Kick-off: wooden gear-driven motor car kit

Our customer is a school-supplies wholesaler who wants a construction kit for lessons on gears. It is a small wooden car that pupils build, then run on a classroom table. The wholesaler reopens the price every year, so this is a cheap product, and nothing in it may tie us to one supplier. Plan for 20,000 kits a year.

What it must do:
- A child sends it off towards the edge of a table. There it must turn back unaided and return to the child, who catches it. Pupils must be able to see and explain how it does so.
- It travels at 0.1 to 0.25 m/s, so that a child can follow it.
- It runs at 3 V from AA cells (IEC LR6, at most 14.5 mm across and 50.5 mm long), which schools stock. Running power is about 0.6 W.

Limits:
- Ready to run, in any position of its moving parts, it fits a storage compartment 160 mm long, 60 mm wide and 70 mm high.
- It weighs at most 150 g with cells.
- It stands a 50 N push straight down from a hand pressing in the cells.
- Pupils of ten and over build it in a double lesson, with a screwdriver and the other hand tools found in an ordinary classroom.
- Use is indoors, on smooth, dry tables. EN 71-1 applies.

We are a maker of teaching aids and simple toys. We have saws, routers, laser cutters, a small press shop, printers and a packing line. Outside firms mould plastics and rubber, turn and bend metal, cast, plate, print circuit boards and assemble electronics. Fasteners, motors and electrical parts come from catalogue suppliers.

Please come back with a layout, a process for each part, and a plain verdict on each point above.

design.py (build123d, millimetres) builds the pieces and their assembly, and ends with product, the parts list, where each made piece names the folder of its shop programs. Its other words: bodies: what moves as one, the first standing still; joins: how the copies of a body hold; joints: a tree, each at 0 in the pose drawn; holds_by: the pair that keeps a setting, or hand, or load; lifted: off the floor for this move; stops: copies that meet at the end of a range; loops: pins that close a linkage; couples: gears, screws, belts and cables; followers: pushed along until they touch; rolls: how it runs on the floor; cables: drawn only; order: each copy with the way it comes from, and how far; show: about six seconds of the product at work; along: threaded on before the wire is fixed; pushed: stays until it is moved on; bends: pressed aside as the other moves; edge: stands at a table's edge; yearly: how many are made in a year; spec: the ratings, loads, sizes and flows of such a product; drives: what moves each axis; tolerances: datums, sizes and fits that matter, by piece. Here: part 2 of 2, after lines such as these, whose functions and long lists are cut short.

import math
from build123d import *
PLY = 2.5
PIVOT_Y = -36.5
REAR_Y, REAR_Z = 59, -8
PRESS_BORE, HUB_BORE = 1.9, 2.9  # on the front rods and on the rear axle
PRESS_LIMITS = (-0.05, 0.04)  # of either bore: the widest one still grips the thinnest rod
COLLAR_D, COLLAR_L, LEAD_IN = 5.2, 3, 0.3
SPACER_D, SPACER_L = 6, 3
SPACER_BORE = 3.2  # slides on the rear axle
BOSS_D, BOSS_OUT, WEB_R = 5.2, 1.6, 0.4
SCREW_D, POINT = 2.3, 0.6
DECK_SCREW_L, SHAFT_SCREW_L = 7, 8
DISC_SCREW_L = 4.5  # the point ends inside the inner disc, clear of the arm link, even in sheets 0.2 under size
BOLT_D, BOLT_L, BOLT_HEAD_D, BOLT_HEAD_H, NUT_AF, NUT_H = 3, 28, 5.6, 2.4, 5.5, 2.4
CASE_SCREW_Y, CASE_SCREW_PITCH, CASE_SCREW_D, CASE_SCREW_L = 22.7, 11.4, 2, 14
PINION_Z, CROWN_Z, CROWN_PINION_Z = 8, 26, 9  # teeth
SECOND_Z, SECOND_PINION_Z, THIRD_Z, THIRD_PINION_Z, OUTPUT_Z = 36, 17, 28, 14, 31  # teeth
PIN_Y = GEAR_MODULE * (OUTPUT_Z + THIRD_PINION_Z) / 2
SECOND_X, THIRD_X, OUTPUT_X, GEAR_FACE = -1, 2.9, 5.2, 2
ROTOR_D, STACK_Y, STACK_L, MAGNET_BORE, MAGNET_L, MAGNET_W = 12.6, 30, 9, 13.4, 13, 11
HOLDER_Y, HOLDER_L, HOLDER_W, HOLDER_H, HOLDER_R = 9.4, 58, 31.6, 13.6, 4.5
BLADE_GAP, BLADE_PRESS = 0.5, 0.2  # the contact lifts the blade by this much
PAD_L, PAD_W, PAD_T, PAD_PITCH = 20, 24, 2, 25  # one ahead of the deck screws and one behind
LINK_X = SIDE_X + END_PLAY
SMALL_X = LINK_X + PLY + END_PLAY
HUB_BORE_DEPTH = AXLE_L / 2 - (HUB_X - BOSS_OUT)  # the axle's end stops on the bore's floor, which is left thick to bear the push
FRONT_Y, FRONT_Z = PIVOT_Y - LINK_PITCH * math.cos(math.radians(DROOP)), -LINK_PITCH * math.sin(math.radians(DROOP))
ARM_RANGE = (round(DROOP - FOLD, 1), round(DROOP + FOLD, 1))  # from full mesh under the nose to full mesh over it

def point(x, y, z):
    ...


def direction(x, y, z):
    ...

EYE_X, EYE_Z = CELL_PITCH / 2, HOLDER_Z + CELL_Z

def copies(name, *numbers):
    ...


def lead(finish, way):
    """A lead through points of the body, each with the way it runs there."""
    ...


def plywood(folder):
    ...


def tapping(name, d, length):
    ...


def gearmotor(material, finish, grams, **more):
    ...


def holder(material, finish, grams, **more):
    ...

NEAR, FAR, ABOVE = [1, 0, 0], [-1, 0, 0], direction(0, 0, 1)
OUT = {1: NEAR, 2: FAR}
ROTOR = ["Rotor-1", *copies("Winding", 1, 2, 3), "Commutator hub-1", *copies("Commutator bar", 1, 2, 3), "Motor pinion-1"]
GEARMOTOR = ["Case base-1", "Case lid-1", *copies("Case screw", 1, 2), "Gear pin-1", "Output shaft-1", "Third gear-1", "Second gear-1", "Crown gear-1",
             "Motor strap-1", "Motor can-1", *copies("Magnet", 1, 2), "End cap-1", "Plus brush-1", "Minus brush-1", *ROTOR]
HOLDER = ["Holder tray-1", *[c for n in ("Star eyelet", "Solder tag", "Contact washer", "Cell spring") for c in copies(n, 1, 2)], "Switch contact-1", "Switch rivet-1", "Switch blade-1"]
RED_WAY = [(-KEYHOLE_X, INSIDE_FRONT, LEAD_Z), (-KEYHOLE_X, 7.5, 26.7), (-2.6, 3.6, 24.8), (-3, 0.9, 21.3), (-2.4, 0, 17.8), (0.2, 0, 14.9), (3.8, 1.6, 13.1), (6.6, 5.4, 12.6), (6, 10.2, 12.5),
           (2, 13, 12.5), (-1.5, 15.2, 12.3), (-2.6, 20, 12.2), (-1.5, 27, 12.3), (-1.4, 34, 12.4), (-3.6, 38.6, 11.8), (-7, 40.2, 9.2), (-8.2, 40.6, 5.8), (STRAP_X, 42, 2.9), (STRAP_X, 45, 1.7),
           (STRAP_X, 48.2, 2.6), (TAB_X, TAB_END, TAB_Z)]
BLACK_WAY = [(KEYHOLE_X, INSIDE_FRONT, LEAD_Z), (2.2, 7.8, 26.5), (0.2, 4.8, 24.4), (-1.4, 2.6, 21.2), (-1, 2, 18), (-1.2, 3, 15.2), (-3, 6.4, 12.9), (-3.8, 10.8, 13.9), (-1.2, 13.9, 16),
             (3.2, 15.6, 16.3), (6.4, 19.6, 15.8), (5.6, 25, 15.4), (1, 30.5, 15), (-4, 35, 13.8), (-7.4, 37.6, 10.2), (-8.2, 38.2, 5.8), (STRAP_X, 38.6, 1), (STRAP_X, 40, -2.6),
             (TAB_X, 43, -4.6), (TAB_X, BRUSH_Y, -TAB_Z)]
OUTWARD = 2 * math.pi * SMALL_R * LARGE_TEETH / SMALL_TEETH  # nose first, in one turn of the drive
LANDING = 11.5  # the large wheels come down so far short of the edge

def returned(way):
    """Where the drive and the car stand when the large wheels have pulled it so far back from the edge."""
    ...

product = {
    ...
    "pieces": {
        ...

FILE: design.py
        "Large outer disc": plywood("large_outer_disc"),
        "Small disc": plywood("small_disc"),
        "Short rod": {"folder": "short_rod", "material": "steel C45", "finish": "nickel"},
        "Long rod": {"folder": "long_rod", "material": "steel C45", "finish": "nickel"},
        "Rear axle": {"folder": "rear_axle", "material": "steel C45", "finish": "nickel"},
        "Collar": {"folder": "collar", "material": "HDPE", "finish": "#ff7f2a plastic"},
        "Spacer": {"bought": f"round spacer M3 x {SPACER_L}, bore {SPACER_BORE}, outside {SPACER_D}, nylon", "material": "PA6", "finish": "#ff7f2a plastic", "grams": 0.07},
        "Rear hub": {"folder": "rear_hub", "material": "HDPE", "finish": "#ffa51e plastic"},
        "Tyre": {"folder": "tyre", "material": "rubber NR", "finish": "black rubber"},
        "Tape pad": {"bought": f"double-sided adhesive foam tape pad {PAD_L} x {PAD_W} x {PAD_T}, rubber adhesive for PP and wood", "material": "foam", "finish": "black foam", "grams": 0.2},
        "Disc screw": tapping("flat pan head tapping screw", SCREW_D, DISC_SCREW_L),
        "Deck screw": tapping("flat pan head tapping screw", SCREW_D, DECK_SCREW_L),
        "Shaft screw": tapping("washer head tapping screw", SCREW_D, SHAFT_SCREW_L),
        "Motor bolt": {"bought": f"ISO7045 M{BOLT_D}x{BOLT_L}"},
        "Nut": {"bought": f"ISO4032 M{BOLT_D}"},
        "Cell": {"bought": "CELL AA", "finish": "#f2cf2c paint", "grams": 23},
        "Case base": gearmotor("ABS", "#e6ee2a plastic", 3.6),
        "Case lid": gearmotor("ABS", "#e6ee2a plastic", 3.3),
        "Case screw": gearmotor("steel", "zinc steel", 0.4, threads=tapping("", CASE_SCREW_D, CASE_SCREW_L)["threads"]),
        "Gear pin": gearmotor("steel", "steel", 0.4),
        "Output shaft": gearmotor("acetal (POM)", "white plastic", 1.4),
        "Third gear": gearmotor("acetal (POM)", "white plastic", 0.6),
        "Second gear": gearmotor("acetal (POM)", "white plastic", 0.8),
        "Crown gear": gearmotor("acetal (POM)", "white plastic", 0.4),
        "Motor pinion": gearmotor("acetal (POM)", "white plastic", 0.1),
        "Motor strap": gearmotor("PVC", "clear", 0.4, flexible=True),
        "Motor can": gearmotor("steel", "zinc steel", 6.3),
        "Magnet": gearmotor("ferrite", "dark grey plastic", 2),
        "End cap": gearmotor("PA6", "#e0662a plastic", 0.9),
        "Plus brush": gearmotor("phosphor bronze", "copper", 0.05, flexible=True),
        "Minus brush": gearmotor("phosphor bronze", "copper", 0.05, flexible=True),
        "Rotor": gearmotor("steel", "steel", 4.2),
        "Winding": gearmotor("copper", "copper", 0.7),
        "Commutator hub": gearmotor("PA6", "white plastic", 0.05),
        "Commutator bar": gearmotor("copper", "copper", 0.05),
        "Holder tray": holder("PP", "black plastic", 5),
        "Star eyelet": holder("brass C260", "brass", 0.15),
        "Solder tag": holder("brass C260", "brass", 0.06),
        "Contact washer": holder("brass C260", "brass", 0.04),
        "Cell spring": holder("spring steel", "nickel", 0.15, flexible=True),
        "Switch contact": holder("brass C260", "brass", 0.15),
        "Switch rivet": holder("brass C260", "brass", 0.2),
        "Switch blade": holder("spring steel", "nickel", 0.45, flexible=True),
    },
    "bodies": {
        "frame": ["Side plate-1"],
        "drive wheels": ["Output shaft-1", *[c for n in ("Large inner disc", "Large outer disc", "Shaft screw") for c in copies(n, 1, 2)], *copies("Disc screw", 1, 2, 3, 4)],
        "third gear": ["Third gear-1"],
        "second gear": ["Second gear-1"],
        "crown gear": ["Crown gear-1"],
        "rotor": ROTOR,
        "arm": ["Arm link-1", "Short rod-1", *copies("Collar", 1, 2)],  # the rod is free to turn in the near link too
        "front axle": ["Long rod-1", *copies("Collar", 3, 4)],
        "far link": ["Arm link-2"],  # hangs loose on both rods, so that the front rod takes it along
        "near front wheel": [*copies("Small disc", 1, 2), *copies("Disc screw", 5, 6)],
        "far front wheel": [*copies("Small disc", 3, 4), *copies("Disc screw", 7, 8)],
        "rear axle": ["Rear axle-1", *copies("Spacer", 1, 2), *copies("Rear hub", 1, 2), *copies("Tyre", 1, 2)],  # the spacers lie loose between hub and plate
        "blade": ["Switch blade-1"],
    },
    "joins": [
        *[[c, "Short rod-1", "press"] for c in copies("Collar", 1, 2)],
        *[[c, "Long rod-1", "press"] for c in copies("Collar", 3, 4)],
        *[[c, "Rear axle-1", "press"] for c in copies("Rear hub", 1, 2)],
        *[[f"Tyre-{n}", f"Rear hub-{n}", "snap"] for n in OUT],  # stretched over the bead
        *[[c, pad, "glue"] for pad in copies("Tape pad", 1, 2) for c in ("Deck-1", "Holder tray-1")],  # the tape's own pressure-sensitive adhesive
        *[[c, "Holder tray-1", "snap"] for c in copies("Cell", 1, 2)],
    ],
    "tolerances": {piece: {"features": [{"at": [bore / 2, 0, z], "size": list(PRESS_LIMITS)}]}
                   for piece, bore, z in (("Collar", PRESS_BORE, COLLAR_L / 2), ("Rear hub", HUB_BORE, HUB_BORE_DEPTH / 2 - BOSS_OUT))},
    "joints": [
        {"name": "drive", "type": "hinge", "on": "frame", "moves": "drive wheels", "at": point(0, 0, 0), "axis": FAR},
        {"name": "third gear", "type": "hinge", "on": "frame", "moves": "third gear", "at": point(THIRD_X, PIN_Y, 0), "axis": FAR},
        {"name": "second gear", "type": "hinge", "on": "frame", "moves": "second gear", "at": point(0, 0, 0), "axis": FAR},
        {"name": "crown gear", "type": "hinge", "on": "frame", "moves": "crown gear", "at": point(0, PIN_Y, 0), "axis": FAR},
        {"name": "rotor", "type": "hinge", "on": "frame", "moves": "rotor", "at": point(0, STACK_Y, 0), "axis": direction(0, -1, 0)},
        {"name": "arm", "type": "hinge", "on": "frame", "moves": "arm", "at": point(0, PIVOT_Y, 0), "axis": FAR, "range": list(ARM_RANGE), "lifted": True, "holds_by": "load"},
        {"name": "far link", "type": "hinge", "on": "frame", "moves": "far link", "at": point(-LINK_X, PIVOT_Y, 0), "axis": FAR},  # has the arm's range, through the loop
        {"name": "front axle", "type": "hinge", "on": "arm", "moves": "front axle", "at": point(LINK_X, FRONT_Y, FRONT_Z), "axis": NEAR},
        {"name": "near front wheel", "type": "hinge", "on": "front axle", "moves": "near front wheel", "at": point(SMALL_X + PLY, FRONT_Y, FRONT_Z), "axis": NEAR},
        {"name": "far front wheel", "type": "hinge", "on": "front axle", "moves": "far front wheel", "at": point(-SMALL_X - PLY, FRONT_Y, FRONT_Z), "axis": NEAR},
        {"name": "rear axle", "type": "hinge", "on": "frame", "moves": "rear axle", "at": point(0, REAR_Y, REAR_Z), "axis": NEAR},
        {"name": "switch", "type": "hinge", "on": "frame", "moves": "blade", "at": point(-EYE_X, HOLDER_Y + HOLDER_L + BLADE_GAP, EYE_Z), "axis": direction(0, 1, 0),
         "range": [0, 180], "holds_by": ["Switch rivet-1", "Switch blade-1"]},
    ],
    "loops": [{"between": ["far link", "front axle"], "at": point(-LINK_X, FRONT_Y, FRONT_Z), "axis": NEAR}],
    "stops": [
        *[{"joint": "arm", "at": end, "between": ["Small disc-2", "Large inner disc-1"]} for end in ARM_RANGE],
        {"joint": "switch", "at": 0, "between": ["Switch blade-1", "Holder tray-1"]},
        {"joint": "switch", "at": 180, "between": ["Switch blade-1", "Holder tray-1"]},
    ],
    # The reversing stage: each small wheel is free until the arm swings it into the large one, whose teeth then turn it at -32 : 20.
    "followers": [{"joint": "near front wheel", "between": ["Small disc-2", "Large inner disc-1"], "pushed": True},
                  {"joint": "far front wheel", "between": ["Small disc-4", "Large inner disc-2"], "pushed": True}],
    "bends": [["Switch blade-1", "Switch contact-1"]],
    "couples": [
        {"follows": "third gear", "drive": "drive", "ratio": -OUTPUT_Z / THIRD_PINION_Z, "between": ["Third gear-1", "Output shaft-1"]},
        {"follows": "second gear", "drive": "third gear", "ratio": -THIRD_Z / SECOND_PINION_Z, "between": ["Second gear-1", "Third gear-1"]},
        {"follows": "crown gear", "drive": "second gear", "ratio": -SECOND_Z / CROWN_PINION_Z, "between": ["Crown gear-1", "Second gear-1"]},
        {"follows": "rotor", "drive": "crown gear", "ratio": CROWN_Z / PINION_Z, "between": ["Motor pinion-1", "Crown gear-1"]},
    ],
    "drives": [{"joint": "drive", "by": ["Motor can-1", "Rotor-1"], "rated": 0.01, "peak": 0.04, "speed": 600}],  # at 3 V; peak is the stall, speed is without load
    "edge": [0, -1, round(OUTWARD + LANDING)],
    # The large wheels turn one way while the car goes both: they are off the table on the way out, and pull the car on the way back.
    # The front rod is free in the links and runs round with its wheels.
    "rolls": {"along": [0, 1, 0], "wheels": [["front axle", "Small disc-2"], ["rear axle", "Tyre-1"]]},
    # Supply: two AA cells in series, 3 V, 0.2 A running and 0.5 A stalled; 26 AWG leads bear 2 A. The kit has no fuse.
    # Far cell's plus, eyelet, tag, red lead, plus brush, bar, the three coils in delta, bar, minus brush, black lead, tag, spring,
    # near cell, switch contact, blade, rivet, spring, far cell's minus. The blade is the stop: it opens the only circuit.
    # So poled, the large wheels turn tail first.
    "cables": [lead("red plastic", RED_WAY), lead("black plastic", BLACK_WAY)],
    "order": [
        {"put": ["Side plate-2"]},
        {"put": GEARMOTOR, "from": NEAR, "travel": 40},
        {"put": ["Front cross piece-1", "Rear cross piece-1"], "from": NEAR, "travel": 30},
        {"put": ["Side plate-1"], "from": NEAR, "travel": 20},
        {"put": copies("Motor bolt", 1, 2), "from": FAR, "travel": 40},
        {"put": copies("Nut", 1, 2), "from": NEAR, "travel": 15},
        {"put": ["Deck-1"], "from": ABOVE, "travel": 15},
        {"put": copies("Deck screw", 1, 2), "from": ABOVE, "travel": 15},
        *[step for n in OUT for step in (
            {"group": f"large wheel {n}", "steps": [
                {"put": [f"Large inner disc-{n}"]},
                {"put": [f"Large outer disc-{n}"], "from": OUT[n], "travel": 10},
                {"put": copies("Disc screw", 2 * n - 1, 2 * n), "from": OUT[n], "travel": 12}]},
            {"put": [f"@large wheel {n}"], "from": OUT[n], "travel": 15},
            {"put": [f"Shaft screw-{n}"], "from": OUT[n], "travel": 15})],
        {"put": ["Rear axle-1"], "from": NEAR, "travel": 45},
        *[step for n in OUT for step in (
            {"put": [f"Spacer-{n}"], "from": OUT[n], "travel": 15},
            {"group": f"rear wheel {n}", "steps": [{"put": [f"Rear hub-{n}"]}, {"put": [f"Tyre-{n}"], "from": OUT[n], "travel": 15}]},
            {"put": [f"@rear wheel {n}"], "from": OUT[n], "travel": 15})],
        # The first collar of each rod is pushed on with the rod's other end on the bench, the second against a strip of card at each link.
        {"put": ["Short rod-1"], "from": NEAR, "travel": 45},
        *[{"put": [f"{name}-{n}"], "from": OUT[n], "travel": 15} for n in OUT for name in ("Arm link", "Collar")],
        {"put": ["Long rod-1"], "from": NEAR, "travel": 55},
        *[step for n in OUT for step in (
            {"group": f"small wheel {n}", "steps": [
                {"put": [f"Small disc-{2 * n - 1}"]},
                {"put": [f"Small disc-{2 * n}"], "from": OUT[n], "travel": 10},
                {"put": copies("Disc screw", 2 * n + 3, 2 * n + 4), "from": OUT[n], "travel": 12}]},
            {"put": [f"@small wheel {n}"], "from": OUT[n], "travel": 15},
            {"put": [f"Collar-{2 + n}"], "from": OUT[n], "travel": 12})],
        {"put": copies("Tape pad", 1, 2), "from": ABOVE, "travel": 10},
        {"put": HOLDER, "from": ABOVE, "travel": 20},
        # It comes ready soldered to the motor and has hung by its leads ahead of the deck. Only now is their slack pushed back under the deck.
        {"put": ["Cell-2"], "from": direction(0.23, 0, 0.97), "travel": 25},
        {"put": ["Cell-1"], "from": direction(-0.23, 0, 0.97), "travel": 25},
    ],
    "show": [
        {"move": {"arm": ARM_RANGE[0]}, "seconds": 1},
        {"move": {"switch": 180}, "seconds": 0.6},
        {"move": returned(0), "seconds": 1.8, "steady": True},
        {"move": {**returned(33), "arm": -15}, "seconds": 0.55, "steady": True},  # the edge holds the small wheels back
        {"move": {**returned(44), "arm": 0}, "seconds": 0.2, "steady": True},
        {"move": returned(OUTWARD), "seconds": 1.15, "steady": True},
        {"move": {"switch": 0}, "seconds": 0.6},
    ],
    "spec": {"grams": 120, "volts": 3, "watts": 0.6,
             "loads": [{"on": "Holder tray-1", "newtons": 50, "way": [0, 0, -1]}]},  # a hand that presses the cells in
}
